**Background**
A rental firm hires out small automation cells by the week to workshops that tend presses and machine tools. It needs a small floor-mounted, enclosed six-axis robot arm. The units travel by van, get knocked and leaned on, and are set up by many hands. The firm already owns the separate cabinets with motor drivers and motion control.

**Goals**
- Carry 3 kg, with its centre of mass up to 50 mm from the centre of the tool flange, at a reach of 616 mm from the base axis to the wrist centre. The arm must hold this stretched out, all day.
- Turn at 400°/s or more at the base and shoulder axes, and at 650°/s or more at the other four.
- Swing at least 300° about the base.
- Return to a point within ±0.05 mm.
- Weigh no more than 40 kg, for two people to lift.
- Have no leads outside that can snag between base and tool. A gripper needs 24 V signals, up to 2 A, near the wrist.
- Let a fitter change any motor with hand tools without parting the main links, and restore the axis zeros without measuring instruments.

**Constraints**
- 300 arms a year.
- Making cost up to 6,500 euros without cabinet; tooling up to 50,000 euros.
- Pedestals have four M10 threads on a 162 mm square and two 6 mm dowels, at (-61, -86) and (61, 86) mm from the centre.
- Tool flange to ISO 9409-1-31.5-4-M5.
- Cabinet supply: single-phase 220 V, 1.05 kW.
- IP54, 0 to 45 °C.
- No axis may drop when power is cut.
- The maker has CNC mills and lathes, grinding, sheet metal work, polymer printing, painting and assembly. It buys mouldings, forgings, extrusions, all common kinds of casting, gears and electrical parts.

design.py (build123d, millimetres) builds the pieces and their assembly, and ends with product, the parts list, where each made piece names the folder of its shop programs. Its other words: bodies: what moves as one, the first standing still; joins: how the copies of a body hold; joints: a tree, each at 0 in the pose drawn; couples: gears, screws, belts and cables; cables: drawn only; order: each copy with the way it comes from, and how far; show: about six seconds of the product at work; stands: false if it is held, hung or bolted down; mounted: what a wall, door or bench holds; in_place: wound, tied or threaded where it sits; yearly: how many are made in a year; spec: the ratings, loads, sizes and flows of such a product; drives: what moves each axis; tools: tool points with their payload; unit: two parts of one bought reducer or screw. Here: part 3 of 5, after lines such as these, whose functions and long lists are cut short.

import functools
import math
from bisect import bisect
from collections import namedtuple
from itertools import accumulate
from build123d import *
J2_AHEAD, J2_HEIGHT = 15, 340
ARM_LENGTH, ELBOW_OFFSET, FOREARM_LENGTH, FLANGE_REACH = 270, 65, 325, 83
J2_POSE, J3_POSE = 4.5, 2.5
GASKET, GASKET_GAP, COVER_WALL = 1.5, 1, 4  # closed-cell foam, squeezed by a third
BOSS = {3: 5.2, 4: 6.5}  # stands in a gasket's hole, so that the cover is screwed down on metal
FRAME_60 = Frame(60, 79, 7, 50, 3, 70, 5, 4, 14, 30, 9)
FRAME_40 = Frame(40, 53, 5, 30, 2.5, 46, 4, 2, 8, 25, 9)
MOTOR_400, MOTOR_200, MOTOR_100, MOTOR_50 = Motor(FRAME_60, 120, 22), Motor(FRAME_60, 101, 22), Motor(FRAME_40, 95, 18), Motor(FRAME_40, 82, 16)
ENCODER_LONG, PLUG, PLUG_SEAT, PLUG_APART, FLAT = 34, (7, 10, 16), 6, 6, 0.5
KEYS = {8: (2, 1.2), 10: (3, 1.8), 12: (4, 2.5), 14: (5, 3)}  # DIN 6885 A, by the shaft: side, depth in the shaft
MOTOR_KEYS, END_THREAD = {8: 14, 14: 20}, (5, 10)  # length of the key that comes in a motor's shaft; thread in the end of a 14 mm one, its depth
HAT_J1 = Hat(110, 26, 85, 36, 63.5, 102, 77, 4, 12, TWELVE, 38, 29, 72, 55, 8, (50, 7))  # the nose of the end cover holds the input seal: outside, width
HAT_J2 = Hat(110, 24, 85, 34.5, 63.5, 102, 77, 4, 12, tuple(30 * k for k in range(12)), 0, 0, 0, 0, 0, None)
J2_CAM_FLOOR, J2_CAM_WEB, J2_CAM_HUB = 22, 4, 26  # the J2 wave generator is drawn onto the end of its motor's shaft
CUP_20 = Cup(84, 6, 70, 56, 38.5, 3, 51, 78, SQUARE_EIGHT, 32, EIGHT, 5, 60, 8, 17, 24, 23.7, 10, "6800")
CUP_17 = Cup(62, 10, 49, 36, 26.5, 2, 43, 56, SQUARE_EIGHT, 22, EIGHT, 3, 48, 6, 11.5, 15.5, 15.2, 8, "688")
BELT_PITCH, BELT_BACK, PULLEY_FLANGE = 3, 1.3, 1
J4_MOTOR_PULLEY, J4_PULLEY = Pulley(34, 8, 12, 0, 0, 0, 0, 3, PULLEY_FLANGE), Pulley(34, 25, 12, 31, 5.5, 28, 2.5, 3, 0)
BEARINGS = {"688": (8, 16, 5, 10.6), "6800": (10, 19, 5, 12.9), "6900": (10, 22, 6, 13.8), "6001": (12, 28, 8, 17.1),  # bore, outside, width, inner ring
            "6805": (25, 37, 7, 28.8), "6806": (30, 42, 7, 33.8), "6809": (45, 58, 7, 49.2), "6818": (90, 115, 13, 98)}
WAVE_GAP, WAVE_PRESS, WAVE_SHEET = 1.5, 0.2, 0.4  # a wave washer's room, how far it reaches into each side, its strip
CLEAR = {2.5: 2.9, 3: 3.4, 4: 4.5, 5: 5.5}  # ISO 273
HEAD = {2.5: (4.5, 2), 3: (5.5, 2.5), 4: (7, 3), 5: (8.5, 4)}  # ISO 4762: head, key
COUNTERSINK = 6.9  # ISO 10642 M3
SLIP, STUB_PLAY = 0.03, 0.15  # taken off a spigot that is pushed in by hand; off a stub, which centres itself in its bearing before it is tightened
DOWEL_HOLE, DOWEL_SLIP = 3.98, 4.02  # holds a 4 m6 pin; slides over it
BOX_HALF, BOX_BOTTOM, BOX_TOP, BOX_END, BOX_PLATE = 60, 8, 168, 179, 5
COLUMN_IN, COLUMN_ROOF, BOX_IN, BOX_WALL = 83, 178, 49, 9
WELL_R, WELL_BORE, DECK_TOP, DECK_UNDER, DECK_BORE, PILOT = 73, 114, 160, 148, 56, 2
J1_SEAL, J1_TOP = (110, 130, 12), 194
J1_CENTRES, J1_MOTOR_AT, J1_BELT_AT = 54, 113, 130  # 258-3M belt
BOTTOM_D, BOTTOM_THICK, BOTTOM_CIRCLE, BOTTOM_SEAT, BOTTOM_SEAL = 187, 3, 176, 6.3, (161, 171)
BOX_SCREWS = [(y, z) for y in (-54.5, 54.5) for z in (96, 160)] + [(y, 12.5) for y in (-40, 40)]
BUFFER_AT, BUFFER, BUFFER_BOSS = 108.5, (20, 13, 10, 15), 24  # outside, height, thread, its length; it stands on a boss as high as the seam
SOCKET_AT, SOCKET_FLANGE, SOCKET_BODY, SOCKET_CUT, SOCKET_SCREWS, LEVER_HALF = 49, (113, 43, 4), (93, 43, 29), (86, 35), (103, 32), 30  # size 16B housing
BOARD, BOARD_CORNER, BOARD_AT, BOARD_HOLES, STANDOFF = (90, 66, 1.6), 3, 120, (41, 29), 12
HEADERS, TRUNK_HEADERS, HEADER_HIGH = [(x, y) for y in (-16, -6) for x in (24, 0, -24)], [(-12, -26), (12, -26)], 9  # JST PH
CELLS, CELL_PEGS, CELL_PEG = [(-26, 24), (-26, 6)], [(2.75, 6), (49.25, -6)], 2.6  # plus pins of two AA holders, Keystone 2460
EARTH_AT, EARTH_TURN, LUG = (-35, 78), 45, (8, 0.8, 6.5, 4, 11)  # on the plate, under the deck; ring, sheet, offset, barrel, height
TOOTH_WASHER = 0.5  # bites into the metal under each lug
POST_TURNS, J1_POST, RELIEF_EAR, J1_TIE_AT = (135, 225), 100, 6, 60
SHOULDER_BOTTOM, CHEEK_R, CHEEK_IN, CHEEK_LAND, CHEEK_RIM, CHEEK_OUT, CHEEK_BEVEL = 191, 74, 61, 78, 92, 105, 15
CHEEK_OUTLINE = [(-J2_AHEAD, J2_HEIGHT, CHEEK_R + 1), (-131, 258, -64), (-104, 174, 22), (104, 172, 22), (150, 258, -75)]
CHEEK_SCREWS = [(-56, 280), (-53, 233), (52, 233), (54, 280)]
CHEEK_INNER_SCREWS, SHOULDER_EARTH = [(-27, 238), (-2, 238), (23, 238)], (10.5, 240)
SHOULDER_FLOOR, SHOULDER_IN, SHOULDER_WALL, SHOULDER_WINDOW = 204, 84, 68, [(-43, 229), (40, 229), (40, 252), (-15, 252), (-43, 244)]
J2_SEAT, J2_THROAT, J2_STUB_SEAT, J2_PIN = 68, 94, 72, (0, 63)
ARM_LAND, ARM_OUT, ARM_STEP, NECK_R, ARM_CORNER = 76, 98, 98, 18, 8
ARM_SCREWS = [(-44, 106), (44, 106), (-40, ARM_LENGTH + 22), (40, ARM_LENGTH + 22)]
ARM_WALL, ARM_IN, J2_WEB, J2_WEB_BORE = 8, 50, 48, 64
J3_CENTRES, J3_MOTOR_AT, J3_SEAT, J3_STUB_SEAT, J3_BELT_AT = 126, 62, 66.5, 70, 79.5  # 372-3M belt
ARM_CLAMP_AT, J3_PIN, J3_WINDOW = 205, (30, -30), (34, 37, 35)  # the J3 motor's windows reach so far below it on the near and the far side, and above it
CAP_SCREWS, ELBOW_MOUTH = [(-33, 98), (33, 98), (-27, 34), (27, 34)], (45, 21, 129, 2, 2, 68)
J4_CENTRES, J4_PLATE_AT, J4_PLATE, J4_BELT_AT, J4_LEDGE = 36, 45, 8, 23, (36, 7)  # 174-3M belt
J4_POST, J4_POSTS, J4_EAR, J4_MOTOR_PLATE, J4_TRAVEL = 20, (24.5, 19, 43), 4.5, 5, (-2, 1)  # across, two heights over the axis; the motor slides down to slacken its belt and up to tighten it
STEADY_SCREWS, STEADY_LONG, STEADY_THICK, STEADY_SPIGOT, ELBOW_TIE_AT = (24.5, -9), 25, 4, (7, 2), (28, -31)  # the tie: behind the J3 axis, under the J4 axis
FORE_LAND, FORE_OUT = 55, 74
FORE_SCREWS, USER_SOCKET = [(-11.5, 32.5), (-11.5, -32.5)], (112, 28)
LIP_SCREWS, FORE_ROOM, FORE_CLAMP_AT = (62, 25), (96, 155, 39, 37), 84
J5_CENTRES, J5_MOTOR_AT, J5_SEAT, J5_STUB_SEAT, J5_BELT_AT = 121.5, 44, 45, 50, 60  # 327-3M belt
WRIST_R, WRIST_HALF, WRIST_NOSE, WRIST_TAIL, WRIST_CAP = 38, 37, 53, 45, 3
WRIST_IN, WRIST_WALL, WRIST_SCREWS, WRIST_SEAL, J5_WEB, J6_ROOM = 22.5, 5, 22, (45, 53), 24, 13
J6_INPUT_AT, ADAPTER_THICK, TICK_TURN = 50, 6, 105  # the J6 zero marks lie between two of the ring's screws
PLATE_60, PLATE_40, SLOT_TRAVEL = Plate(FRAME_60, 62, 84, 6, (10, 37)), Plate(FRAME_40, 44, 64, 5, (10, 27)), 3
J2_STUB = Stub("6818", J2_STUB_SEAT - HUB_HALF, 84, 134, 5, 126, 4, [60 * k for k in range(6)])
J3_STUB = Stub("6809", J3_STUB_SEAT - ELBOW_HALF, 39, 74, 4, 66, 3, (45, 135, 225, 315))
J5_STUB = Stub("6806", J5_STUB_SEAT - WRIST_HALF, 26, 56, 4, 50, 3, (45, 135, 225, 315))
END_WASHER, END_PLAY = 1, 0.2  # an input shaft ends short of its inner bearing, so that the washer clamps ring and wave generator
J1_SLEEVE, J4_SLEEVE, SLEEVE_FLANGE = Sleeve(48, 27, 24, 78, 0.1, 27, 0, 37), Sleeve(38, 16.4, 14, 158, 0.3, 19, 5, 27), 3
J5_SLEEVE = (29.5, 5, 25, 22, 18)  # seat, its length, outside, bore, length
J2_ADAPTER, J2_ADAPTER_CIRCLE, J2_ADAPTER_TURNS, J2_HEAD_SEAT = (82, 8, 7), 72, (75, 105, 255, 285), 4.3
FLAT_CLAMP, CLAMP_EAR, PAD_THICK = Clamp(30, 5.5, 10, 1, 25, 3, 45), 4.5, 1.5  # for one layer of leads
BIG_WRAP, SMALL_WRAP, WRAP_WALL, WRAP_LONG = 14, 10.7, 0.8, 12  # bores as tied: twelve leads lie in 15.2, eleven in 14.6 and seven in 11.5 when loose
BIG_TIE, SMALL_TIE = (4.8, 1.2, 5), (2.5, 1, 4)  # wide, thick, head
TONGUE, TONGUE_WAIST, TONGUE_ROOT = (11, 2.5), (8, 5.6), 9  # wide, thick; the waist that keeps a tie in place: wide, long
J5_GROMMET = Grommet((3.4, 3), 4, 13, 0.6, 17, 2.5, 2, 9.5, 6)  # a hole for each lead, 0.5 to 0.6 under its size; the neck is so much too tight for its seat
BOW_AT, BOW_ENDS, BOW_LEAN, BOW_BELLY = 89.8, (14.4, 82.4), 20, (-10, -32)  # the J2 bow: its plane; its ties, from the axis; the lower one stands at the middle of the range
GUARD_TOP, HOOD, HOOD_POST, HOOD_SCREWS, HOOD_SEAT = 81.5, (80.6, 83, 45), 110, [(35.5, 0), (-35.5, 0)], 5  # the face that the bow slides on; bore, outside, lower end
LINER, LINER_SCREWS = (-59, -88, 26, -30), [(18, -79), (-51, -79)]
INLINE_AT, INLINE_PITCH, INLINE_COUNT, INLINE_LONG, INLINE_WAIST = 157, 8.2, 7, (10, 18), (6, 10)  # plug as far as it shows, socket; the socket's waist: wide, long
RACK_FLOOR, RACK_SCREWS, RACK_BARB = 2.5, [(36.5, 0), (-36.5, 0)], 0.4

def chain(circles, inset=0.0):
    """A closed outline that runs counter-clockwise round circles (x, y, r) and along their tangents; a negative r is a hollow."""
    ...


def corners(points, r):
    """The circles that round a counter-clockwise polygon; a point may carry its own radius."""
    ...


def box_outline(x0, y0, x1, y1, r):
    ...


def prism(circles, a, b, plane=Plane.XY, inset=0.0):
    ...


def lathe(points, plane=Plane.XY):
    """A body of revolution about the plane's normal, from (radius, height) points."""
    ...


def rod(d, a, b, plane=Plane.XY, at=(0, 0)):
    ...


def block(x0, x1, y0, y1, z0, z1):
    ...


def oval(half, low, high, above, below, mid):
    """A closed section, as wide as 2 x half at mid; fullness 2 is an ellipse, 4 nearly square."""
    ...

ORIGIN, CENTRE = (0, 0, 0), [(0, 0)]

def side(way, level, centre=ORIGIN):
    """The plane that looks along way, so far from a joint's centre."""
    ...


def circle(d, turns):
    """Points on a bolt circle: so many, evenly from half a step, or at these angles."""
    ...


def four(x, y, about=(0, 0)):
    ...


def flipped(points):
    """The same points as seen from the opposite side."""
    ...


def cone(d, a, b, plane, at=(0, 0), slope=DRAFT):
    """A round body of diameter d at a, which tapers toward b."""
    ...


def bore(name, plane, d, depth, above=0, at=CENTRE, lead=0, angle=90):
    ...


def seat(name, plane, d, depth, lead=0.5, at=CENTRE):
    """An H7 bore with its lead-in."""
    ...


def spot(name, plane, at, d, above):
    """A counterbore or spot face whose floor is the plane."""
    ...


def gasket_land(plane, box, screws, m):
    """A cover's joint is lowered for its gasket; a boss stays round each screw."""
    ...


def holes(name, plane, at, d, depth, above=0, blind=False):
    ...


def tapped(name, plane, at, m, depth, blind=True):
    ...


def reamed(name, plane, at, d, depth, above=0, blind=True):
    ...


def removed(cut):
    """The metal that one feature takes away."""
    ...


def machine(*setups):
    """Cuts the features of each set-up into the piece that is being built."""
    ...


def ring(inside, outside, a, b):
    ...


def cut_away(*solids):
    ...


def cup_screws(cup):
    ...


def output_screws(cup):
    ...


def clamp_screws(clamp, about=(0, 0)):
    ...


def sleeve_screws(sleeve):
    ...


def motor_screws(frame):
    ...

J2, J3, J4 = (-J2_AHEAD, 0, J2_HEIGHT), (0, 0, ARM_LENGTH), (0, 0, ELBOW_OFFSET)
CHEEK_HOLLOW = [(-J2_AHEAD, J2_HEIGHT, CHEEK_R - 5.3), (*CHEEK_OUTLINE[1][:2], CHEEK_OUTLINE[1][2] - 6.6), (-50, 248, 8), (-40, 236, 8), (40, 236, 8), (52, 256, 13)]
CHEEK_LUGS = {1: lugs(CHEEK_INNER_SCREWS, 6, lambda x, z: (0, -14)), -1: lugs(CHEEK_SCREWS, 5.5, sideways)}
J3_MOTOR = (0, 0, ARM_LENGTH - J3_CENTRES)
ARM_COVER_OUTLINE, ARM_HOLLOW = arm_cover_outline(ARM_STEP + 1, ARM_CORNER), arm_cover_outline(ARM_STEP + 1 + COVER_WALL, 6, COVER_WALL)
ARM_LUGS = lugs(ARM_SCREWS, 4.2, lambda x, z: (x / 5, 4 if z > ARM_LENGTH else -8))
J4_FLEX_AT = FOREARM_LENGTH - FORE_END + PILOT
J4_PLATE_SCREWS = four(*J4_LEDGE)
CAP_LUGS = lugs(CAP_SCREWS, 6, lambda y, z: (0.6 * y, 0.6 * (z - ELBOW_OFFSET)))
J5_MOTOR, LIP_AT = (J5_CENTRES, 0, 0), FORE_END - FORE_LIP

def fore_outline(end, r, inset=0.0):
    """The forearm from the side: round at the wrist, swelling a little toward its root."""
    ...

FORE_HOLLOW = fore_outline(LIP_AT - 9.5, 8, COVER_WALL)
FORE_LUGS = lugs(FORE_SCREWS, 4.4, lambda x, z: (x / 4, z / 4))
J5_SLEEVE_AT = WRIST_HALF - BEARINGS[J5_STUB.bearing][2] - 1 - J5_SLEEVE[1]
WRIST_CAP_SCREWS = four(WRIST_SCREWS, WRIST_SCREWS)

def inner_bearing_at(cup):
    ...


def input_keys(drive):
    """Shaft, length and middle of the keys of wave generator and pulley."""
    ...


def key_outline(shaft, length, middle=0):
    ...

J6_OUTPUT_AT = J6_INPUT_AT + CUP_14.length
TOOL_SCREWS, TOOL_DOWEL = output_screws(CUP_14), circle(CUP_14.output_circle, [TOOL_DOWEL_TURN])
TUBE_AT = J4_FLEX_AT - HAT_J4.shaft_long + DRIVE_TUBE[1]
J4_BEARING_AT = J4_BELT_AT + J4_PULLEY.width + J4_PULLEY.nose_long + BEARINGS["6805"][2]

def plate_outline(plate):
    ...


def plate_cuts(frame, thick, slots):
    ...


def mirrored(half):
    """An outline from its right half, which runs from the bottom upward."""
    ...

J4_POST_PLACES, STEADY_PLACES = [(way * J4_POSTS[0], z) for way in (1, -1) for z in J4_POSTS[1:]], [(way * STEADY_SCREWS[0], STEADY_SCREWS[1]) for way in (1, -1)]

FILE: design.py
J4_WAIST = (CAP_SCREWS[1][0], CAP_SCREWS[1][1] - ELBOW_OFFSET, -7.5)  # lets both plates pass the bosses of the cap
J4_PLATE_OUTLINE = mirrored([(0, 0, 23), (J4_LEDGE[0], -J4_LEDGE[1], J4_EAR), (*J4_LEDGE, J4_EAR), J4_WAIST, (J4_POSTS[0], J4_POSTS[2], J4_EAR), (0, J4_CENTRES + 2, -14)])
J4_PLATE_CUTS = [
    seat("drive tube bearing", Plane.XY.offset(J4_PLATE), BEARINGS["6805"][1] + 0.01, J4_PLATE + 0.5, lead=0.4),
    tapped("posts and steady", Plane.XY.offset(J4_PLATE), J4_POST_PLACES + STEADY_PLACES, 4, J4_PLATE + 0.5, blind=False),
    holes("plate screws", Plane.XY.offset(J4_PLATE), J4_PLATE_SCREWS, CLEAR[4], J4_PLATE + 0.5)]
J4_PLATE_BACK = [spot("steady's spigots", side("-Z", -STEADY_SPIGOT[1]), [(x, -y) for x, y in STEADY_PLACES], STEADY_SPIGOT[0], STEADY_SPIGOT[1])]
J4_SLOTS = [(J4_CENTRES - z + sum(J4_TRAVEL) / 2, y) for y, z in J4_POST_PLACES]
J4_MOTOR_PLATE_CUTS = plate_cuts(FRAME_40, J4_MOTOR_PLATE, J4_SLOTS)


def j4_motor_plate_outline():
    """Its x points down, toward the J4 axis; its lower edge arches over the hub of the J4 pulley."""
    corner, (y, low, high) = FRAME_40.circle / 8 ** 0.5, J4_POSTS
    arch = (0, 0, J4_TRAVEL[0] - J4_PULLEY.hub / 2)
    half = [arch, (y, low - J4_TRAVEL[1], J4_EAR), J4_WAIST, (y, high - J4_TRAVEL[1], J4_EAR), (y, high - J4_TRAVEL[0], J4_EAR), (corner, J4_CENTRES + corner, 4)]
    return [(J4_CENTRES - z, u, r) for u, z, r in mirrored(half)]


def flat_piece(circles, thick, *setups):
    with BuildPart() as p:
        extrude(Face(chain(circles)), thick, dir=(0, 0, 1))
        machine(*setups)
    return p.part


def make_motor_plate_60():
    return flat_piece(plate_outline(PLATE_60), PLATE_60.thick, plate_cuts(FRAME_60, PLATE_60.thick, four(*PLATE_60.slots)))


def make_motor_plate_40():
    return flat_piece(plate_outline(PLATE_40), PLATE_40.thick, plate_cuts(FRAME_40, PLATE_40.thick, four(*PLATE_40.slots)))


def make_j4_plate():
    return flat_piece(J4_PLATE_OUTLINE, J4_PLATE, J4_PLATE_CUTS, J4_PLATE_BACK)


def make_j4_motor_plate():
    return flat_piece(j4_motor_plate_outline(), J4_MOTOR_PLATE, J4_MOTOR_PLATE_CUTS)


# At an anchor the leads are degreased, wrapped in rubber tape and tied to a tongue. Its z runs along the leads, and its x toward the tongue.
def wrap_r(bore_d):
    return bore_d / 2 + WRAP_WALL


def tongue(bore_d, root):
    """A bar beside the leads, with a waist for the tie; it begins so far behind the tie."""
    (wide, thick), (waist, long), r = TONGUE, TONGUE_WAIST, wrap_r(bore_d)
    notches = [block(r - 1, r + thick + 1, way * waist / 2, way * wide, -long / 2, long / 2) for way in (1, -1)]
    return prism(box_outline(r, -wide / 2, r + thick, wide / 2, 1), -root, WRAP_LONG / 2).cut(*notches)


BOW_WAY = Vector(0, 0, 1).rotate(Axis.Y, -BOW_LEAN)
BASE_ANCHOR = Plane((0, 0, J1_TIE_AT), x_dir=(-1, 0, 0), z_dir=(0, 0, 1))
LINER_ANCHOR = Plane(Vector(0, BOW_AT, 0) - BOW_WAY * BOW_ENDS[1], x_dir=BOW_WAY.rotate(Axis.Y, -90), z_dir=BOW_WAY)
HOOD_ANCHOR = Plane((0, BOW_AT, BOW_ENDS[0]), x_dir=(1, 0, 0), z_dir=(0, 0, -1))
STEADY_ANCHOR = Plane((0, ELBOW_TIE_AT[1], ELBOW_TIE_AT[0] + J4_PLATE_AT - J4_PLATE), x_dir=(0, 1, 0), z_dir=(0, 0, 1))
FAR_SIDE, MOTOR_BACK = side("+Y", 0), MOTOR_400.length + J2_ADAPTER[1] - J2_WEB
HOOD_FOOT = MOTOR_BACK - MOTOR_400.length + HOOD_POST

def make_j4_steady():
    """Stands with two spigots in the plate that the drive tube's bearing centres; it guides the tail of the J4 sleeve, and anchors the harness between J3 and J4."""
    back, r, half, (spigot, deep) = STEADY_LONG - STEADY_THICK, wrap_r(SMALL_WRAP), TONGUE[0] / 2, STEADY_SPIGOT
    under = ELBOW_TIE_AT[1] + r
    with BuildPart() as p:
        add(prism([(0, 0, J4_SLEEVE.outside / 2 + 3), (*STEADY_PLACES[1], J4_EAR), (-7, under + 2, 2), (7, under + 2, 2), (*STEADY_PLACES[0], J4_EAR)], back, STEADY_LONG))
        add([rod(2 * J4_EAR - 0.5, 0, back, at=at) for at in STEADY_PLACES] + [rod(spigot - 0.2, 0.4 - deep, 0, at=at) for at in STEADY_PLACES])
        add(STEADY_ANCHOR * tongue(SMALL_WRAP, TONGUE_ROOT))
        add(prism(box_outline(-half, under, half, under + 2 * STEADY_THICK, 1), STEADY_LONG, STEADY_ANCHOR.origin.Z - WRAP_LONG / 2))
        cut_away(removed(bore("sleeve", side("-Z", -back), J4_SLEEVE.outside + 0.4, STEADY_THICK + 1, lead=0.8))[0], *[rod(CLEAR[4], -deep, STEADY_LONG, at=at) for at in STEADY_PLACES])
    return p.part


def make_j2_hood():
    """Turns with the J2 motor and keeps the harness off the steel stub; its screws lie sunk, and its arm carries the upper end of the bow."""
    (inside, outside, low), half, r = HOOD, FRAME_60.side / 2 + 0.7, wrap_r(BIG_WRAP)
    with BuildPart() as p:
        add(rod(outside - 1, HOOD_FOOT, GUARD_TOP, FAR_SIDE) - block(-half, half, 0, BOW_AT, -half, outside))
        add(FAR_SIDE * ring(inside, outside, low, GUARD_TOP))
        add(HOOD_ANCHOR * tongue(BIG_WRAP, TONGUE_ROOT))
        add(prism(box_outline(r, BOW_ENDS[0] + 4, half + 3, BOW_ENDS[0] + TONGUE_ROOT, 1), -GUARD_TOP, -BOW_AT - TONGUE[0] / 2, Plane.XZ))
        for at in HOOD_SCREWS:
            cut_away(rod(CLEAR[4], HOOD_FOOT, GUARD_TOP, FAR_SIDE, at), rod(8, HOOD_FOOT + HOOD_SEAT, GUARD_TOP, FAR_SIDE, at))
    return p.part


def make_j2_liner():
    """Covers the stub's flange and screw head wherever the bow passes, and anchors its lower end."""
    r, land = wrap_r(BIG_WRAP), BOW_AT - CHEEK_LAND
    with BuildPart() as p:
        add(prism(box_outline(*LINER, 5), CHEEK_LAND, GUARD_TOP, FAR_SIDE))
        cut_away(rod(HOOD[1] + 2, 0, BOW_AT, FAR_SIDE), LINER_ANCHOR * block(-r - 2, r, -land - 1, land + 1, -20, BIG_TIE[0] / 2 + 1))
        cut_away(rod(9, 0, J2_STUB_SEAT + J2_STUB.thick + 2.7, FAR_SIDE, *circle(J2_STUB.circle, [240])), *[rod(CLEAR[4], 0, BOW_AT, FAR_SIDE, at) for at in LINER_SCREWS])
        add([LINER_ANCHOR * tongue(BIG_WRAP, TONGUE_ROOT), LINER_ANCHOR * block(r, r + 9, -TONGUE[0] / 2 + 2, land, -TONGUE_ROOT, -4)])
    return p.part


INLINE_PLACES = [INLINE_PITCH * (k - (INLINE_COUNT - 1) / 2) for k in range(INLINE_COUNT)]


def make_plug_rack():
    """Bridges the far window of the upper arm; the in-line sockets snap between its fingers by their waists."""
    half, top, wide = (INLINE_PITCH - INLINE_WAIST[0]) / 2 - 0.2, RACK_FLOOR + PLUG[1] + 0.2, INLINE_WAIST[1] - 0.6
    barb = half + 0.2 + RACK_BARB
    with BuildPart() as p:
        with BuildSketch():
            SlotCenterToCenter(2 * RACK_SCREWS[0][0], wide - 1.4)
            Rectangle(INLINE_COUNT * INLINE_PITCH + 4, wide)
            with Locations(*RACK_SCREWS):
                Circle(CLEAR[3] / 2, mode=Mode.SUBTRACT)
        extrude(amount=RACK_FLOOR)
        with BuildSketch(Plane.XZ):
            with GridLocations(INLINE_PITCH, 0, INLINE_COUNT + 1, 1):
                Polygon((-half, 0), (half, 0), (half, top), (barb, top), (barb, top + 0.5), (0.5, top + 2.5), (-0.5, top + 2.5), (-barb, top + 0.5), (-barb, top), (-half, top), align=None)
        extrude(amount=wide / 2, both=True)
    return p.part


BOTTOM_SCREWS = circle(BOTTOM_CIRCLE, 4) + circle(BOTTOM_CIRCLE, [90, 180, 270])


def make_bottom_plate():
    with BuildPart() as p:
        with BuildSketch():
            Circle(BOTTOM_D / 2)
        extrude(amount=BOTTOM_THICK)
        with Locations(*[(x, y, BOTTOM_THICK) for x, y in BOTTOM_SCREWS]):
            CounterSinkHole(CLEAR[3] / 2, COUNTERSINK / 2, counter_sink_angle=90)
    return p.part


BOX_OUTLINE = box_outline(-BOX_HALF, BOX_BOTTOM, BOX_HALF, BOX_TOP, 2)
SOCKET_OUTLINE = box_outline(-SOCKET_CUT[0] / 2, SOCKET_AT - SOCKET_CUT[1] / 2, SOCKET_CUT[0] / 2, SOCKET_AT + SOCKET_CUT[1] / 2, 3)
SOCKET_HOLES = four(SOCKET_SCREWS[0] / 2, SOCKET_SCREWS[1] / 2, (0, SOCKET_AT))
BOARD_POSTS = four(*BOARD_HOLES, (0, BOARD_AT))
BOX_PLATE_OUT = [tapped("connector and earth screws", Plane.XY.offset(BOX_PLATE), SOCKET_HOLES + [EARTH_AT], 4, BOX_PLATE + GASKET_GAP + 0.5, blind=False),
                 holes("plate screws", Plane.XY.offset(BOX_PLATE), BOX_SCREWS, CLEAR[4], BOX_PLATE + GASKET_GAP + 0.5), reamed("standoffs", Plane.XY.offset(BOX_PLATE), BOARD_POSTS, 4.2, BOX_PLATE + GASKET_GAP + 0.5, blind=False)]
BOX_PLATE_IN = [gasket_land(side("-Z", GASKET_GAP), (-BOX_HALF - 2, -BOX_TOP - 2, BOX_HALF + 2, 2 - BOX_BOTTOM), [(x, -y) for x, y in BOX_SCREWS], 4)]


def make_connector_plate():
    with BuildPart() as p:
        extrude(Plane.XY.offset(-GASKET_GAP) * Face(chain(BOX_OUTLINE), [chain(SOCKET_OUTLINE)]), BOX_PLATE + GASKET_GAP, dir=(0, 0, 1))
        machine(BOX_PLATE_IN, BOX_PLATE_OUT)
    return p.part


WRIST_CAP_OUTLINE = box_outline(-30.5, -30.5, 30.5, 30.5, 17)
WRIST_CAP_HOLES = [holes("screws", Plane.XY.offset(WRIST_CAP), WRIST_CAP_SCREWS, CLEAR[2.5], WRIST_CAP + 0.5)]


def make_wrist_cap():
    return flat_piece(WRIST_CAP_OUTLINE, WRIST_CAP, WRIST_CAP_HOLES)


POSTS = circle(HAT_J1.inner_circle, POST_TURNS)
RELIEF_AT, RELIEF_BEND, RELIEF_FLAT = DECK_UNDER - J1_POST, -wrap_r(BIG_WRAP) - 2 * TONGUE[1], 6  # its upper face; where its bend begins; from there back to the plate
RELIEF_OUTLINE = [*[(*at, RELIEF_EAR) for at in POSTS], *[(RELIEF_BEND - RELIEF_FLAT, way * 12, 3) for way in (-1, 1)]]


def make_relief_plate():
    """Its tongue anchors the harness under J1, so that no twist reaches the plugs in the box."""
    (wide, sheet), (waist, long), tie = TONGUE, TONGUE_WAIST, J1_TIE_AT - RELIEF_AT
    with BuildPart() as p:
        with BuildSketch(Plane.XZ) as section:
            inner, outer = (RELIEF_BEND + sheet, 0), (RELIEF_BEND + 2 * sheet, -sheet)
            Polygon((RELIEF_BEND - RELIEF_FLAT, -sheet), outer, (outer[0], tie + WRAP_LONG / 2), (inner[0], tie + WRAP_LONG / 2), inner, (RELIEF_BEND - RELIEF_FLAT, 0), align=None)
            for corner, r in ((inner, sheet), (outer, 2 * sheet)):
                fillet(section.vertices().sort_by_distance(corner)[0], r)
        extrude(amount=wide / 2, both=True)
        extrude(Face(chain(RELIEF_OUTLINE)), sheet, dir=(0, 0, -1))
        cut_away(*[block(RELIEF_BEND, 0, way * waist / 2, way * wide, tie - long / 2, tie + long / 2) for way in (1, -1)], *[rod(CLEAR[4], -sheet, 0, at=at) for at in POSTS])
    return p.part


def saddle(clamp):
    """A saddle of sheet that holds the harness between two foam pads on a land."""
    span, high, wide, sheet, screws, m, angle = clamp
    x, end, mitre, run = span / 2, screws + CLAMP_EAR, sheet * math.tan(math.radians(angle / 2)), high / math.tan(math.radians(angle))
    under = [(-end, 0), (-x - run, 0), (-x, high), (x, high), (x + run, 0), (end, 0)]
    over = [(u + math.copysign(mitre, u) * (abs(u) < end), v + sheet) for u, v in under]
    with BuildPart() as p:
        with BuildSketch(Plane.XZ) as section:
            Polygon(*under, *over[::-1], align=None)
            at = lambda points: [v for v in section.vertices() if any(math.dist((v.X, v.Y), q) < 0.01 for q in points)]
            fillet(at([under[2], under[3], over[1], over[4]]), sheet)
            fillet(at([under[1], under[4], over[2], over[3]]), 2 * sheet)
        extrude(amount=wide / 2, both=True)
        with Locations((screws, 0, sheet), (-screws, 0, sheet)):
            Hole(CLEAR[m] / 2)
    return p.part


def make_cable_clamp():
    return saddle(FLAT_CLAMP)


def make_backup_board():
    with BuildPart() as p:
        with BuildSketch():
            RectangleRounded(*BOARD[:2], BOARD_CORNER)
            with Locations(*four(*BOARD_HOLES)):
                Circle(1.6, mode=Mode.SUBTRACT)
            with Locations(*CELLS), Locations(*CELL_PEGS):
                Circle(CELL_PEG / 2, mode=Mode.SUBTRACT)
        extrude(amount=BOARD[2])
    return p.part


# ================================================================ gaskets
def gasket(outside, inside, screws, m, ears=()):
    """A frame of self-adhesive foam sheet, with a hole for the boss of each screw and an ear under each lug."""
    with BuildPart() as p:
        with BuildSketch():
            add(Face(outside))
            with BuildSketch(mode=Mode.SUBTRACT):
                add(Face(inside))
                for ear in ears:
                    add(Face(chain(ear)), mode=Mode.SUBTRACT)
            with Locations(*screws):
                Circle(BOSS[m] / 2, mode=Mode.SUBTRACT)
        extrude(amount=GASKET, dir=(0, 0, 1))
    return p.part


def ring_gasket(inside, rebate):
    """A ring of the same foam, which lies in a rebate inside the screws."""
    with BuildPart() as p:
        with BuildSketch():
            Circle(rebate / 2 - 0.2)
            Circle(inside / 2, mode=Mode.SUBTRACT)
        extrude(amount=GASKET)
    return p.part


def make_bottom_gasket():
    return ring_gasket(*BOTTOM_SEAL)


def make_box_gasket():
    return gasket(chain(BOX_OUTLINE), chain(box_outline(-BOX_IN, BOX_BOTTOM + BOX_WALL, BOX_IN, BOX_TOP - BOX_WALL + 1, 5)), BOX_SCREWS, 4)


CHEEK_GASKET = [(-J2_AHEAD, J2_HEIGHT, CHEEK_R - 0.6), (*CHEEK_OUTLINE[1][:2], CHEEK_OUTLINE[1][2] - 1.6), (-59, 244, 8), (-52, 231, 8), (51, 231, 8), (59, 256, 12)]


def make_cheek_gasket():
    return gasket(chain(CHEEK_GASKET), chain(CHEEK_HOLLOW), CHEEK_SCREWS, 4, CHEEK_LUGS[-1])


def make_arm_gasket():
    return gasket(chain(ARM_COVER_OUTLINE), chain(ARM_HOLLOW), ARM_SCREWS, 3, ARM_LUGS)


def make_cap_gasket():
    return gasket(oval(55.3, 6.5, 139, 2.4, 2.66, 70), oval(*ELBOW_MOUTH), CAP_SCREWS, 4, CAP_LUGS)


def make_forearm_gasket():
    return gasket(chain(fore_outline(LIP_AT - 0.3, 2)), chain(FORE_HOLLOW), FORE_SCREWS, 3, FORE_LUGS)


def make_wrist_gasket():
    return ring_gasket(*WRIST_SEAL)


# ================================================================ bought parts
def hexagon(across, a, b):
    return Solid.extrude(Face(Wire.make_polygon([(x, y, a) for x, y in circle(across / math.cos(math.pi / 6), 6)])), (0, 0, b - a))


@functools.cache
def screw(m, length):
    """ISO 4762."""
    head, key = HEAD[m]
    with BuildPart() as p:
        add(lathe([(0, -length), (0.38 * m, -length), (m / 2, 0.12 * m - length), (m / 2, 0), (head / 2, 0), (head / 2, 0.9 * m), (0.45 * head, m), (0, m)]))
        cut_away(hexagon(key, 0.45 * m, m + 1))
    return p.part


@functools.cache
def sunk_screw(length):
    """ISO 10642 M3."""
    with BuildPart() as p:
        add(lathe([(0, -length), (1.2, -length), (1.5, 0.3 - length), (1.5, -1.86), (3.36, 0), (0, 0)]))
        cut_away(hexagon(2, -1.3, 1))
    return p.part


@functools.cache
def set_screw(m, length):
    """ISO 4026."""
    with BuildPart() as p:
        add(lathe([(0, -length), (0.38 * m, -length), (m / 2, 0.12 * m - length), (m / 2, 0), (0, 0)]))
        cut_away(hexagon(m / 2, -0.39 * length, 1))
    return p.part


@functools.cache
def revolved(*points):
    with BuildPart() as p:
        add(lathe(points))
    return p.part


def sleeve(inside, outside, length, edge=0.3):
    return revolved((inside / 2, 0), (outside / 2 - edge, 0), (outside / 2, edge), (outside / 2, length - edge), (outside / 2 - edge, length), (inside / 2, length))


def inner_ring(name):
    bore_d, _, width, inner = BEARINGS[name]
    return revolved((bore_d / 2 + 0.3, 0), (inner / 2, 0), (inner / 2, width), (bore_d / 2 + 0.3, width), (bore_d / 2, width - 0.3), (bore_d / 2, 0.3))


def outer_ring(name):
    _, outside, width, inner = BEARINGS[name]
    return sleeve(inner + 0.1, outside, width)


def ball_row(name, play=0.0):
    _, _, width, inner = BEARINGS[name]
    return Pos(0, 0, width / 2) * Solid.make_torus(inner / 2, width / 5 + play)


def thin_inner_ring(name):
    with BuildPart() as p:
        add([inner_ring(name), ball_row(name)])
    return p.part


def thin_outer_ring(name):
    with BuildPart() as p:
        add(outer_ring(name))
        cut_away(ball_row(name, 0.05))
    return p.part


def shaft_seal(shaft, outside, width):
    """A lip seal: case, web and lip."""
    r, big, web = shaft / 2, outside / 2, min(1.5, width / 4)
    return revolved((r, 0.25 * width), (r + 0.3 * (big - r), 0.15 * width), (r + 0.4 * (big - r), width - web), (big - web, width - web), (big - web, 0), (big - 0.3, 0), (big, 0.3), (big, width), (r + 0.15 * (big - r), width))


def seal_at(hat):
    """The place of a hollow shaft's seal, whose lip faces the grease."""
    return Pos(0, 0, hat.length + hat.nose_long - hat.seal[1])


@functools.cache
def o_ring(bore_d, cord):
    with BuildPart() as p:
        Torus((bore_d + cord) / 2, cord / 2)
    return p.part


def circlip(drive):
    """DIN 472, with its two lugs."""
    r, eye = drive.groove / 2 - 0.025, drive.lug / 2
    with BuildPart() as p:
        with BuildSketch():
            Circle(r)
            with Locations((0.6, 0)):
                Circle(r - eye + 0.2, mode=Mode.SUBTRACT)
            with Locations(*circle(2 * (r - eye - 0.05), (-22, 22))):
                Circle(eye - 0.05)
                Circle(1, mode=Mode.SUBTRACT)
            Polygon((0, 0), *circle(3 * r, (-12, 12)), align=None, mode=Mode.SUBTRACT)
        extrude(amount=drive.clip)
    return p.part


def wave_washer(stub):
    bore_d, _, _, inner = BEARINGS[stub.bearing]
    rise, turns = WAVE_GAP + 2 * WAVE_PRESS - WAVE_SHEET, [k * 11.25 for k in range(32)]
    rim = lambda d: Edge.make_spline([Vector(x, y, rise * math.sin(math.radians(2 * a)) ** 2 - WAVE_PRESS) for a, (x, y) in zip(turns, circle(d, turns))], periodic=True)
    with BuildPart() as p:
        add(Solid.extrude(Face.make_surface_from_curves(rim(bore_d + 0.3), rim(inner - 0.5)), (0, 0, WAVE_SHEET)))
    return p.part


def key_body(shaft, length, middle=0):
    """A parallel key, where it lies in a shaft along z."""
    high, deep = KEYS[shaft]
    return prism(key_outline(shaft, length, middle), -deep, high - deep, side("+X", shaft / 2))


def key_top(shaft):
    return shaft / 2 + KEYS[shaft][0] - KEYS[shaft][1]


def keyed_bore(shaft, a, b):
    """A hub's bore with its keyway."""
    half = KEYS[shaft][0] / 2
    return [rod(shaft, a, b), block(0, key_top(shaft) + 0.2, -half, half, a, b)]


@functools.cache
def key(shaft, length):
    """DIN 6885 A."""
    with BuildPart() as p:
        add(key_body(shaft, length))
    return p.part


def end_washer(drive):
    return sleeve(CLEAR[drive.end_screw[0]] - 0.2, drive.cup.shaft + 2, END_WASHER, 0.1)


@functools.cache
def tooth_washer():
    """DIN 6798 A 4.3, pressed flat."""
    with BuildPart() as p:
        with BuildSketch():
            Circle(4)
            Circle(2.15, mode=Mode.SUBTRACT)
            with PolarLocations(4, 11):
                Rectangle(2, 0.4, mode=Mode.SUBTRACT)
        extrude(amount=TOOTH_WASHER)
    return p.part


def dowel(d, length):
    return revolved((0, 0), (d / 2 - 0.4, 0), (d / 2, 0.4), (d / 2, length - 0.4), (d / 2 - 0.4, length), (0, length))


def buffer():
    """A stopper bolt whose head is cased in 4 mm of urethane."""
    d, high, m, long = BUFFER
    with BuildPart() as p:
        add(lathe([(0, -long), (m / 2 - 1, -long), (m / 2, 1 - long), (m / 2, 0), (d / 2, 0), (d / 2, high - 1.5), (d / 2 - 1.5, high), (0, high)]))
        cut_away(hexagon(6, high - 5, high + 1))
    return p.part


def keyed(hand, grow=0.0):
    """A plug's section: one corner is cut off, so that it enters only its own socket, and one way."""
    x, y = PLUG[0] / 2 + grow, PLUG[1] / 2 + grow
    return Face(Wire.make_polygon([(-x, -y * hand, 0), (x, -y * hand, 0), (x, (y - 2) * hand, 0), (x - 2, y * hand, 0), (-x, y * hand, 0)]))


@functools.cache
def plug(hand):
    with BuildPart() as p:
        extrude(keyed(hand, 0.02), PLUG[2], dir=(0, 0, -1))
    return p.part


def socket_at(motor, hand):
    """The floor of the power socket (hand 1) or the encoder socket (-1) in the back of the brake housing."""
    return Pos(motor.frame.side / 2 - PLUG[0] / 2 - 1.2, hand * PLUG_APART, ENCODER_LONG - motor.length + PLUG_SEAT)


def motor_body(frame, a, b):
    """The square housing, relieved at its corners for the screws."""
    half = frame.side / 2
    body = block(-half, half, -half, half, a, b) & rod(frame.corner, a, b)
    reliefs = [rod(HEAD[frame.screw][0] + 1.5, a - 1, b + 1, at=at) for at in circle(frame.circle, 4)] + [rod(HEAD[frame.screw][0] + 1.5, a - 1, b + 1, at=at) for at in circle(frame.circle + 7, 4)]
    return body.cut(*reliefs)


@functools.cache
def motor_stator(motor):
    frame, end = motor.frame, motor.brake + ENCODER_LONG - motor.length
    half = frame.side / 2
    with BuildPart() as p:
        add([block(-half, half, -half, half, -frame.flange, 0) & rod(frame.corner, -frame.flange, 0), motor_body(frame, end, -frame.flange), cone(frame.pilot - 0.02, 0, frame.pilot_high, Plane.XY, slope=0.01)])
        cut_away(rod(frame.shaft + 0.06, end - 1, 5), rod(0.5 * frame.side + 1, end + 3, -frame.flange - 2), *[rod(CLEAR[frame.screw], -frame.flange - 1, 1, at=at) for at in motor_screws(frame)])
    return p.part


@functools.cache
def motor_brake(motor):
    frame, end = motor.frame, ENCODER_LONG - motor.length
    with BuildPart() as p:
        add(motor_body(frame, end, end + motor.brake))
        cut_away(rod(frame.shaft + 0.06, end - 1, 0), rod(0.6 * frame.side + 1, end + PLUG_SEAT + 1.5, end + motor.brake - 3))
        cut_away(*[socket_at(motor, hand) * Solid.extrude(keyed(hand), (0, 0, -PLUG[2])) for hand in (1, -1)])
    return p.part


@functools.cache
def motor_encoder(motor):
    frame, end = motor.frame, -motor.length
    with BuildPart() as p:
        add(motor_body(frame, end, end + ENCODER_LONG))
        cut_away(block(frame.side / 2 - frame.notch, 50, -50, 50, end - 1, 0), rod(frame.side - 2 * frame.notch - 3, end + 8, 0))
    return p.part


@functools.cache
def motor_rotor(motor):
    """Shaft with its key, magnets, brake disc and code disc."""
    frame, back = motor.frame, ENCODER_LONG - motor.length
    with BuildPart() as p:
        add([rod(frame.shaft, back - 14, frame.shaft_long), rod(0.5 * frame.side, back + motor.brake + 3.1, -frame.flange - 2.1), rod(0.6 * frame.side, back + PLUG_SEAT + 2.5, back + motor.brake - 4), rod(frame.side - 2 * frame.notch - 5, back - 16, back - 14)])
        add(key_body(frame.shaft, MOTOR_KEYS[frame.shaft], frame.shaft_long - 1 - MOTOR_KEYS[frame.shaft] / 2))
        if frame is FRAME_60:
            cut_away(rod(END_THREAD[0], frame.shaft_long - END_THREAD[1], frame.shaft_long))
    return p.part


@functools.cache
def hat_flexspline(hat):
    """Hat flexspline with the bearing's outer ring and the end plate."""
    r, out, race, thin = hat.pitch / 2, hat.outer / 2, hat.inner / 2 + 2, 0.8
    hole, mid = (hat.bore / 2 if hat.bore else 0), hat.ring / 2 + 2
    with BuildPart() as p:
        add(lathe([(hole, 0), (out - 0.5, 0), (out, 0.5), (out, hat.ring - 0.5), (out - 0.5, hat.ring), (race, hat.ring), (race, mid + 1.5), (race + 1.5, mid), (race, mid - 1.5), (race, 3), (r, 3), (r, hat.length - 4.5), (r - thin, hat.length - 4.5), (r - thin, 3), (hole, 3)]))
        cut_away(*[rod(CLEAR[hat.screw], -1, hat.ring + 1, at=at) for at in circle(hat.outer_circle, hat.outer_count)])
    return p.part


@functools.cache
def hat_circular_spline(hat):
    """Toothed ring with the bearing's inner ring; on a hollow shaft, with the end cover that holds the input seal."""
    r, out, race, mid, end = hat.pitch / 2 + 0.25, hat.inner / 2, hat.inner / 2 + 1.95, hat.ring / 2 + 2, hat.length
    lid = [(r, end)]
    if hat.seal:
        nose, seal, tip, way = hat.nose / 2, hat.seal[0] / 2, end + hat.nose_long, hat.shaft / 2 + 0.03
        lid = [(nose, end), (nose, tip - 0.5), (nose - 0.5, tip), (seal + 0.5, tip), (seal, tip - 0.5), (seal, tip - hat.seal[1]), (way, tip - hat.seal[1]), (way, end - 4), (r, end - 4)]
    with BuildPart() as p:
        add(lathe([(r, 3.5), (race, 3.5), (race, mid - 1.48), (race + 1.48, mid), (race, mid + 1.48), (race, hat.ring), (out - SLIP / 2, hat.ring), (out - SLIP / 2, end - 0.5), (out - 0.5, end), *lid]))
        cut_away(*[rod(hat.screw, end - 10, end + 1, at=at) for at in circle(hat.inner_circle, hat.inner_turns)])
    return p.part


@functools.cache
def hat_wave_generator(hat):
    """The cam with its flexible bearing: on a hollow shaft, or on a keyed hub that bottoms on the motor's shaft."""
    cam, end = hat.pitch - 1.7, hat.length
    with BuildPart() as p:
        add(rod(cam, end - 15, end - 5))
        if hat.shaft:
            add(rod(hat.shaft, 3.1, hat.shaft_long))
            cut_away(rod(hat.bore, 0, hat.shaft_long + 1), *[Rot(0, 0, turn) * block(hat.shaft / 2 - FLAT, 50, -20, 20, hat.shaft_long - 11, hat.shaft_long + 1) for turn in (0, 90)])
        else:
            add(rod(J2_CAM_HUB, J2_CAM_FLOOR - J2_CAM_WEB, end + 5))
            cut_away(*keyed_bore(FRAME_60.shaft, J2_CAM_FLOOR, end + 6), rod(CLEAR[END_THREAD[0]], 0, end))
    return p.part


def cup_race(cup):
    """The middle of the crossed roller bearing."""
    return (cup.nose - cup.length - cup.floor) / 2


@functools.cache
def cup_circular_spline(cup):
    """Flange, toothed ring and the bearing's outer ring; z = 0 is the input face, the output lies below."""
    r, race, out, end, mid = cup.pitch / 2 + 0.25, cup.output / 2 + 0.03, cup.flange / 2 - SLIP / 2, cup.nose - cup.length, cup_race(cup)
    step = math.copysign(0.1, race - r) - cup.floor - 0.6
    with BuildPart() as p:
        add(lathe([(cup.mouth / 2, 0), (out - 0.3, 0), (out, -0.3), (out, 0.5 - cup.thick), (out - 0.5, -cup.thick), (cup.body / 2, -cup.thick), (cup.body / 2, end + 0.8), (cup.body / 2 - 0.5, end), (race, end),
                   (race, mid - 1), (race + 1, mid), (race, mid + 1), (race, step), (r, step), (r, 0.5 - cup.mouth_deep), (cup.mouth / 2, 0.5 - cup.mouth_deep)]))
        cut_away(*[rod(CLEAR[3], 1, -cup.thick - 1, at=at) for at in cup_screws(cup)])
    return p.part


def cup_thread(cup):
    return min(cup.length - cup.floor - 1.5, 10)


@functools.cache
def cup_flexspline(cup):
    """Cup flexspline with the output flange, which is the bearing's inner ring; its boss takes the input shaft's inner bearing, or a dowel."""
    r, out, thin, mid = cup.pitch / 2, cup.output / 2 - SLIP / 2, 0.6, cup_race(cup)
    with BuildPart() as p:
        add(lathe([(0, -cup.length), (out - 0.4, -cup.length), (out, 0.4 - cup.length), (out, mid - 0.97), (out + 0.97, mid), (out, mid + 0.97), (out, -cup.floor - thin), (r, -cup.floor - thin), (r, -cup.mouth_deep),
                   (r - thin, -cup.mouth_deep), (r - thin, -cup.floor), (0, -cup.floor)]))
        cut_away(*[rod(cup.screw, -cup.length - 1, cup_thread(cup) - cup.length, at=at) for at in output_screws(cup)])
        if cup.bearing:
            outside = BEARINGS[cup.bearing][1]
            cut_away(rod(outside + 0.01, inner_bearing_at(cup) - 0.3, 0), rod(outside - 3, 1.5 - cup.length, 0))
        else:
            cut_away(rod(cup.shaft + 4, 5 - cup.length, 0), rod(DOWEL_SLIP, -cup.length, 5 - cup.length, at=TOOL_DOWEL[0]))
    return p.part


def cup_set_screw_at(cup):
    return -(cup.disc + cup.hub) / 2


@functools.cache
def cup_wave_generator(cup):
    """The cam on its keyed hub, which is clamped against the inner bearing or held by a set screw on the key."""
    with BuildPart() as p:
        add(rod(cup.pitch - 1.3, -cup.mouth_deep, -cup.disc))
        if cup.bearing:
            add([rod(cup.shaft + 10, -cup.mouth_deep, 1 - cup.hub), rod(BEARINGS[cup.bearing][3] - 0.2, -cup.mouth_deep, -cup.hub)])
        else:
            add(rod(cup.shaft + 11, -cup.mouth_deep, -cup.hub))
            cut_away(rod(3, 0, 20, side("+X", 0, (0, 0, cup_set_screw_at(cup)))))
        cut_away(*keyed_bore(cup.shaft, 0, -cup.hub - 1))
    return p.part


def pulley_r(pulley):
    return pulley.teeth * BELT_PITCH / math.tau - 0.38


def pulley_screw_at(pulley):
    return -pulley.hub_long / 2 if pulley.hub else pulley.width / 2


def pulley_screw_turns(pulley):
    """One set screw stands on the key; a hollow shaft is too thin for a key, and has two flats."""
    return (0,) if pulley.bore in KEYS else (0, 90)


@functools.cache
def toothed_pulley(pulley):
    """An HTD 3M pulley from z = 0 upward; its hub lies below, and its nose on the side of the bearing."""
    r, rim = pulley_r(pulley), pulley.rim
    with BuildPart() as p:
        with BuildSketch(Plane.XY.offset(rim)):
            Circle(r)
            with PolarLocations(r - 0.25, pulley.teeth, 180 / pulley.teeth):
                Circle(0.92, mode=Mode.SUBTRACT)
        extrude(amount=pulley.width - 2 * rim)
        if rim:
            add([rod(2 * r + 3.4, 0, rim), rod(2 * r + 3.4, pulley.width - rim, pulley.width)])
        if pulley.hub:
            add(rod(pulley.hub, -pulley.hub_long, 0))
        if pulley.nose:
            add(rod(pulley.nose, pulley.width, pulley.width + pulley.nose_long) if pulley.hub else rod(pulley.nose, -pulley.nose_long, 0))
        cut_away(*(keyed_bore(pulley.bore, -20, 20) if pulley.bore in KEYS else [rod(pulley.bore, -20, 20)]))
        cut_away(*[Rot(0, 0, turn) * rod(pulley.screw, 0, 40, side("+X", 0, (0, 0, pulley_screw_at(pulley)))) for turn in pulley_screw_turns(pulley)])
    return p.part


def belt(pulley, centres):
    """The belt round two like pulleys, at the origin and along x."""
    r = pulley_r(pulley)
    with BuildPart() as p:
        with BuildSketch(Plane.XY.offset(PULLEY_FLANGE + 0.5)):
            with Locations((centres / 2, 0)):
                SlotCenterToCenter(centres, 2 * (r + BELT_BACK))
                SlotCenterToCenter(centres, 2 * r, mode=Mode.SUBTRACT)
        extrude(amount=pulley.width - 2 * PULLEY_FLANGE - 1)
    return p.part


def main_connector():
    """Bulkhead housing with its 72 pole insert and two locking levers."""
    (long, wide, thick), (body_long, body_wide, high) = SOCKET_FLANGE, SOCKET_BODY
    lever = corners([(-LEVER_HALF, 5), (LEVER_HALF, 5), (LEVER_HALF - 2, high - 3), (LEVER_HALF - 14, high + 4, 25), (14 - LEVER_HALF, high + 4, 25), (2 - LEVER_HALF, high - 3)], 4)
    with BuildPart() as p:
        add([prism(box_outline(-long / 2, -wide / 2, long / 2, wide / 2, 4), 0, thick), prism(box_outline(-body_long / 2, -body_wide / 2, body_long / 2, body_wide / 2, 4), 0, high)])
        cut_away(prism(box_outline(4 - body_long / 2, 4 - body_wide / 2, body_long / 2 - 4, body_wide / 2 - 4, 2), high - 12, high + 1))
        add(prism(box_outline(-39, -15.5, 39, 15.5, 2), -BOX_PLATE - 7, high - 4))
        for way in (1, -1):
            add(prism(lever, way * (body_long / 2 - 1), way * (long / 2 - 2), Plane.YZ))
            for y in (SOCKET_SCREWS[1] / 2, -SOCKET_SCREWS[1] / 2):
                cut_away(rod(CLEAR[4], -1, thick, at=(way * SOCKET_SCREWS[0] / 2, y)), rod(7.6, thick, high + 10, at=(way * SOCKET_SCREWS[0] / 2, y)))
        cut_away(*[rod(2, high - 10, high, at=(6 * i - 33, 4.6 * k - 11.5)) for i in range(12) for k in range(6)])
    return p.part


@functools.cache
def post(length):
    """A hexagon spacer with an M4 stud and an M4 hole."""
    with BuildPart() as p:
        add([hexagon(7, 0, length), rod(4, -8, 0)])
        cut_away(rod(4, length - 10, length))
    return p.part


def grommet(size):
    """It is slit, and is closed round its two leads before it is pushed into its hole; a tie squeezes its collar"""
    neck, lips, top, end = (size.neck + size.tight) / 2, size.lips / 2, size.wall, size.wall + size.high
    with BuildPart() as p:
        add(lathe([(0, -size.high), (neck, -size.high), (lips, -1), (lips, 0), (neck, 0), (neck, top), (lips, top), (lips, top + 1), (neck, end), (size.collar / 2, end), (size.collar / 2, end + size.collar_long),
                   (0, end + size.collar_long)]))
        cut_away(*[rod(d, -size.high, end + size.collar_long, at=(0, way * size.apart / 2)) for d, way in zip(size.holes, (-1, 1))])
    return p.part


def wrap(bore_d):
    return revolved((bore_d / 2, -WRAP_LONG / 2), (wrap_r(bore_d), -WRAP_LONG / 2), (wrap_r(bore_d), WRAP_LONG / 2), (bore_d / 2, WRAP_LONG / 2))


@functools.cache
def cable_tie(size, r, tongued=True):
    """Drawn tight round a bundle and its tongue, and cut off at the head."""
    (wide, thick, head), back = size, r + TONGUE[1] * tongued
    loop = lambda grow: chain([(0, 0, r), *[(back - 0.3, way * (TONGUE_WAIST[0] / 2 - 0.1), 0.3) for way in (-1, 1)]], -grow) if tongued else Wire.make_circle(r + grow)
    with BuildPart() as p:
        extrude(Face(loop(thick), [loop(0)]), wide / 2, both=True)
        add(block(back + thick / 2, back + head, -head / 2, head / 2, -wide / 2 - 1, wide / 2 + 1))
    return p.part


@functools.cache
def inline_plug(hand):
    """Its nose enters the socket, which begins at z = 0."""
    with BuildPart() as p:
        extrude(keyed(hand), INLINE_LONG[0], dir=(0, 0, -1))
        extrude(keyed(hand, -0.98), PLUG_SEAT, dir=(0, 0, 1))
    return p.part


@functools.cache
def inline_socket(hand):
    long, (waist, waist_long) = INLINE_LONG[1], INLINE_WAIST
    with BuildPart() as p:
        Box(*PLUG[:2], long, align=(Align.CENTER, Align.CENTER, Align.MIN))
        cut_away(Solid.extrude(keyed(hand, -1), (0, 0, PLUG_SEAT)), *[block(way * waist / 2, way * PLUG[0], -PLUG[1], PLUG[1], (long - waist_long) / 2, (long + waist_long) / 2) for way in (1, -1)])
    return p.part


@functools.cache
def clamp_pad(clamp):
    with BuildPart() as p:
        Box(clamp.span - 2, clamp.wide, PAD_THICK, align=(Align.CENTER, Align.CENTER, Align.MIN))
    return p.part


@functools.cache
def earth_lug():
    """An M4 ring terminal with an upright barrel."""
    eye, sheet, offset, barrel, high = LUG
    with BuildPart() as p:
        add([rod(eye, 0, sheet), block(0, offset, -barrel / 2, barrel / 2, 0, sheet), rod(barrel, 0, high, at=(offset, 0))])
        cut_away(rod(4.3, -1, 2))
    return p.part


@functools.cache
def button_screw(length):
    """ISO 7380 M4."""
    with BuildPart() as p:
        add(lathe([(0, -length), (1.55, -length), (2, 0.5 - length), (2, 0), (3.8, 0), (3.8, 0.4), (3, 1.5), (1.8, 2.2), (0, 2.2)]))
        cut_away(hexagon(2.5, 0.7, 3))
    return p.part


def user_socket():
    """M12 panel socket with its dust cap."""
    return revolved((0, -9), (6, -9), (6, 0), (8.5, 0), (8.5, 4), (7, 4), (7, 17), (5.5, 19), (0, 19))

@functools.cache
def header(poles):
    """JST PH header with its plug."""
    with BuildPart() as p:
        Box(2 * poles + 1.9, 4.5, HEADER_HIGH, align=(Align.CENTER, Align.CENTER, Align.MIN))
        cut_away(block(-poles + 2, poles - 2, 1.6, 3, 3, HEADER_HIGH))
    return p.part


# ================================================================ where everything stands
FLOOR = Location()
ARM = Pos(*J2) * Rot(0, J2_POSE, 0)
ELBOW = ARM * Pos(*J3) * Rot(0, J3_POSE, 0)
FORE = ELBOW * Pos(-FOREARM_LENGTH, 0, ELBOW_OFFSET)
OVER = Rot(180, 0, 0)


def on(link, way, level, centre=ORIGIN, spin=0):
    """A place on a link, with its z along way."""
    return link * side(way, level, centre).location * Rot(0, 0, spin)


def spread(place, points, z=0, turned_over=False):
    return [place * Pos(x, y, z) * (OVER if turned_over else Location()) for x, y in points]


def pinch(place, shaft, length, z):
    """A set screw whose tip stands on a shaft's key, or on the flat of a hollow shaft."""
    return place * Pos((key_top(shaft) if shaft in KEYS else shaft / 2 - FLAT) + length, 0, z) * Rot(0, 90, 0)


def pulley_pinch(place, pulley, length):
    return pinch(place, pulley.bore, length, pulley_screw_at(pulley))


def quarter(place):
    """A place, and the same a quarter turn on."""
    return [place, place * Rot(0, 0, 90)]


def motor_fixing(place, motor):
    return spread(place, motor_screws(motor.frame), -motor.frame.flange, True)


J4_MOTOR_AT = J4_PLATE_AT - J4_PLATE - J4_POST - J4_MOTOR_PLATE
M1 = on(FLOOR, "+Z", J1_MOTOR_AT, (J1_CENTRES, 0, 0))
M2 = on(ARM, "-Y", J2_WEB - J2_ADAPTER[1], spin=90)
M3 = on(ARM, "-Y", J3_MOTOR_AT, J3_MOTOR, -90)
M4 = on(ELBOW, "-X", J4_MOTOR_AT, (0, 0, ELBOW_OFFSET + J4_CENTRES), -90)
M5 = on(FORE, "-Y", J5_MOTOR_AT, J5_MOTOR)
M6 = on(FORE, "-X", J6_INPUT_AT - ADAPTER_THICK, spin=180)
R1 = on(FLOOR, "-Z", -J1_TOP)
R2_CHEEK, R2_HUB = on(FLOOR, "+Y", -J2_SEAT - HAT_J2.ring, J2), on(ARM, "+Y", -J2_SEAT - HAT_J2.ring, spin=90)
R3_ARM, R3_ELBOW = on(ARM, "-Y", J3_SEAT + CUP_20.thick, J3), on(ELBOW, "-Y", J3_SEAT + CUP_20.thick)
R4 = on(ELBOW, "+X", -J4_FLEX_AT, J4)
R5 = on(FORE, "-Y", J5_SEAT + CUP_17.thick)
R6 = on(FORE, "+X", -J6_INPUT_AT)
P1, P1_MOTOR = on(FLOOR, "+Z", J1_BELT_AT, spin=-90), M1 * Pos(0, 0, J1_BELT_AT - J1_MOTOR_AT)
P3, P3_MOTOR = on(ARM, "-Y", J3_BELT_AT, J3), M3 * Pos(0, 0, J3_BELT_AT - J3_MOTOR_AT)
P4, P4_MOTOR = on(ELBOW, "-X", J4_BELT_AT, J4, 90), M4 * Pos(0, 0, J4_BELT_AT - J4_MOTOR_AT)
P5, P5_MOTOR = on(FORE, "-Y", J5_BELT_AT), M5 * Pos(0, 0, J5_BELT_AT - J5_MOTOR_AT)
S2, S3, S5 = on(FLOOR, "+Y", J2_STUB_SEAT, J2), on(ARM, "+Y", J3_STUB_SEAT, J3), on(FORE, "+Y", J5_STUB_SEAT)
B2, B3, B5 = (place * Pos(0, 0, -stub.reach - BEARINGS[stub.bearing][2]) for place, stub in ((S2, J2_STUB), (S3, J3_STUB), (S5, J5_STUB)))
B4 = on(ELBOW, "+X", -J4_BEARING_AT, J4)
TUBE, J4_BULKHEAD = on(ELBOW, "+X", -TUBE_AT, J4), on(ELBOW, "-X", J4_PLATE_AT - J4_PLATE, J4)
STEADY, SLEEVE_5 = on(ELBOW, "+X", J4_PLATE - J4_PLATE_AT, J4), on(FORE, "+Y", J5_SLEEVE_AT)
ADAPTER_2, ADAPTER_6 = on(ARM, "-Y", J2_WEB), on(FORE, "-X", J6_INPUT_AT)
SLEEVE_1, SLEEVE_4, GROMMET_5 = R1 * Pos(0, 0, -SLEEVE_FLANGE), R4 * Pos(0, 0, -SLEEVE_FLANGE), SLEEVE_5 * Pos(0, 0, J5_SLEEVE[4] - J5_GROMMET.wall)
RING, TOOL = on(FORE, "-X", WRIST_NOSE), on(FORE, "-X", J6_OUTPUT_AT)
BOTTOM = on(FLOOR, "-Z", -BOTTOM_SEAT)
PANEL = on(FLOOR, "+X", BOX_END + GASKET_GAP)
SOCKET = PANEL * Pos(0, SOCKET_AT, BOX_PLATE)
PCB_AT = BOX_END + GASKET_GAP + BOX_PLATE - STANDOFF
PCB = on(FLOOR, "-X", -PCB_AT, (0, 0, BOARD_AT))
CLAMPS = [on(ARM, "+Y", ARM_LAND, (0, 0, ARM_CLAMP_AT)), on(FORE, "+Y", FORE_LAND, (FORE_CLAMP_AT, 0, 0), 90)]
ANCHORS, ELBOW_ANCHOR = [BASE_ANCHOR.location, Pos(*J2) * LINER_ANCHOR.location, ARM * HOOD_ANCHOR.location], STEADY * STEADY_ANCHOR.location
RACK, INLINE_Y, INLINE_Z = on(ARM, "+Y", ARM_LAND, (0, 0, INLINE_AT)), ARM_LAND + RACK_FLOOR + PLUG[1] / 2, INLINE_AT - INLINE_LONG[1] / 2
SQUEEZE = GASKET - GASKET_GAP  # a gasket is stuck on its cover, and is drawn this far into the land
DECK, WRIST_BACK_AT = on(FLOOR, "-Z", -DECK_UNDER), on(FORE, "+X", WRIST_TAIL)
EARTHS = {"plate": PANEL * Pos(*EARTH_AT) * OVER, "base": DECK * Rot(0, 0, EARTH_TURN) * Pos(HAT_J1.inner_circle / 2, 0) * Rot(0, 0, 90),
          "shoulder": on(FLOOR, "+Y", -SHOULDER_WALL) * Pos(*flipped([SHOULDER_EARTH])[0]) * Rot(0, 0, -90)}
LUGS = {name: place * Pos(0, 0, TOOTH_WASHER) for name, place in EARTHS.items()}


def both_lands(link, land):
    return [on(link, "-Y", land - SQUEEZE), on(link, "-Y", -land - GASKET + SQUEEZE)]


def both_sides(link, level, points):
    return spread(on(link, "-Y", level), points) + spread(on(link, "+Y", level), flipped(points))


def pads(places, clamp):
    """Under the leads and over them."""
    return [place * Pos(0, 0, z) for place in places for z in (0, clamp.high - PAD_THICK)]


def clamp_fixing(place, clamp):
    return spread(place, clamp_screws(clamp), clamp.sheet)


def sleeve_fixing(place, sleeve):
    return spread(place, sleeve_screws(sleeve), SLEEVE_FLANGE - sleeve.play - 0.09)


def key_place(place, drive, k):
    return place * Pos(0, 0, input_keys(drive)[k][2])


def shaft_end(place, drive, z=0):
    """The outer face of an input shaft's inner bearing, looking away from the shaft."""
    return place * Pos(0, 0, inner_bearing_at(drive.cup)) * OVER * Pos(0, 0, z)


# ================================================================ harness
# Each lead is a list of corners (body, point) or (body, point, radius); the corners are rounded to 3.2 diameters, or a little less where two lie close.
# As in such arms, a lead is a loose lay of thin-walled ETFE cores in a PTFE wrap, greased where it twists; at its anchors the wrap is left off and the cores are dry.
# An encoder lead has three twisted pairs of 0.08 mm2 under a served copper screen, which ends on the shell of each plug.
LEADS = {"E5": 3.5, "P5": 4, "E6": 3.5, "P6": 4, "user": 4, "E4": 3.5, "P4": 4, "E3": 3.5, "P3": 4.5, "E2": 3.5, "P2": 4.5, "E1": 3.5, "P1": 4.5, "shoulder": 2.8, "base": 2.8}  # the last two are earth leads
BUNDLE = {"P2": (-2.7, -4.6), "E2": (2, -5.5), "E3": (-5.6, -1.9), "E4": (-2.3, 0.5), "P4": (0.6, -1.9), "P3": (4.8, -2.4),
          "E5": (-5.6, 1.6), "P6": (-3.3, 4.6), "E6": (0.9, 1.8), "P5": (0.6, 5.6), "user": (4.2, 3.8), "shoulder": (6.1, 1)}  # the lay from J1 to J2, as it leaves the hood's tie: rearward, outward
PAST_J3, PAST_J4 = ["E5", "P6", "E4", "E6", "P4", "P5", "user"], ["E5", "P6", "E6", "P5", "user"]  # side by side
ELBOW_BUNDLE = {"E6": (0, 0), **dict(zip(("P5", "E4", "E5", "P6", "P4", "user"), circle(7.8, 6)))}
ENTRY = ["E3", "E4", "P2", "E2", "E5", "E6", "P6", "P4", "P5", "user", "shoulder", "P3"]  # from the lowest up, as they gather under J1
J2_LAYERS, LAYER, BUNDLE_BEND, BOW_BEND, BOW_SLEEVE = (["E3", "E4", "P4", "P3"], PAST_J4), 4.2, 13.5, 33, 16
LINKS = {"base": FLOOR, "shoulder": FLOOR, "upper arm": ARM, "elbow": ELBOW, "forearm": FORE, "wrist": FORE}
MOTORS = {1: (M1, MOTOR_200, "base"), 2: (M2, MOTOR_400, "upper arm"), 3: (M3, MOTOR_400, "upper arm"), 4: (M4, MOTOR_100, "elbow"), 5: (M5, MOTOR_100, "forearm"), 6: (M6, MOTOR_50, "wrist")}


def ribbon(name, names):
    """Where a lead lies in a flat band of leads."""
    widths = [LEADS[n] + 0.3 for n in names]
    k = names.index(name)
    return sum(widths[:k]) + widths[k] / 2 - sum(widths) / 2


def waypoint(body, at, *radius):
    return body, (LINKS[body] * Pos(*at)).position, *radius
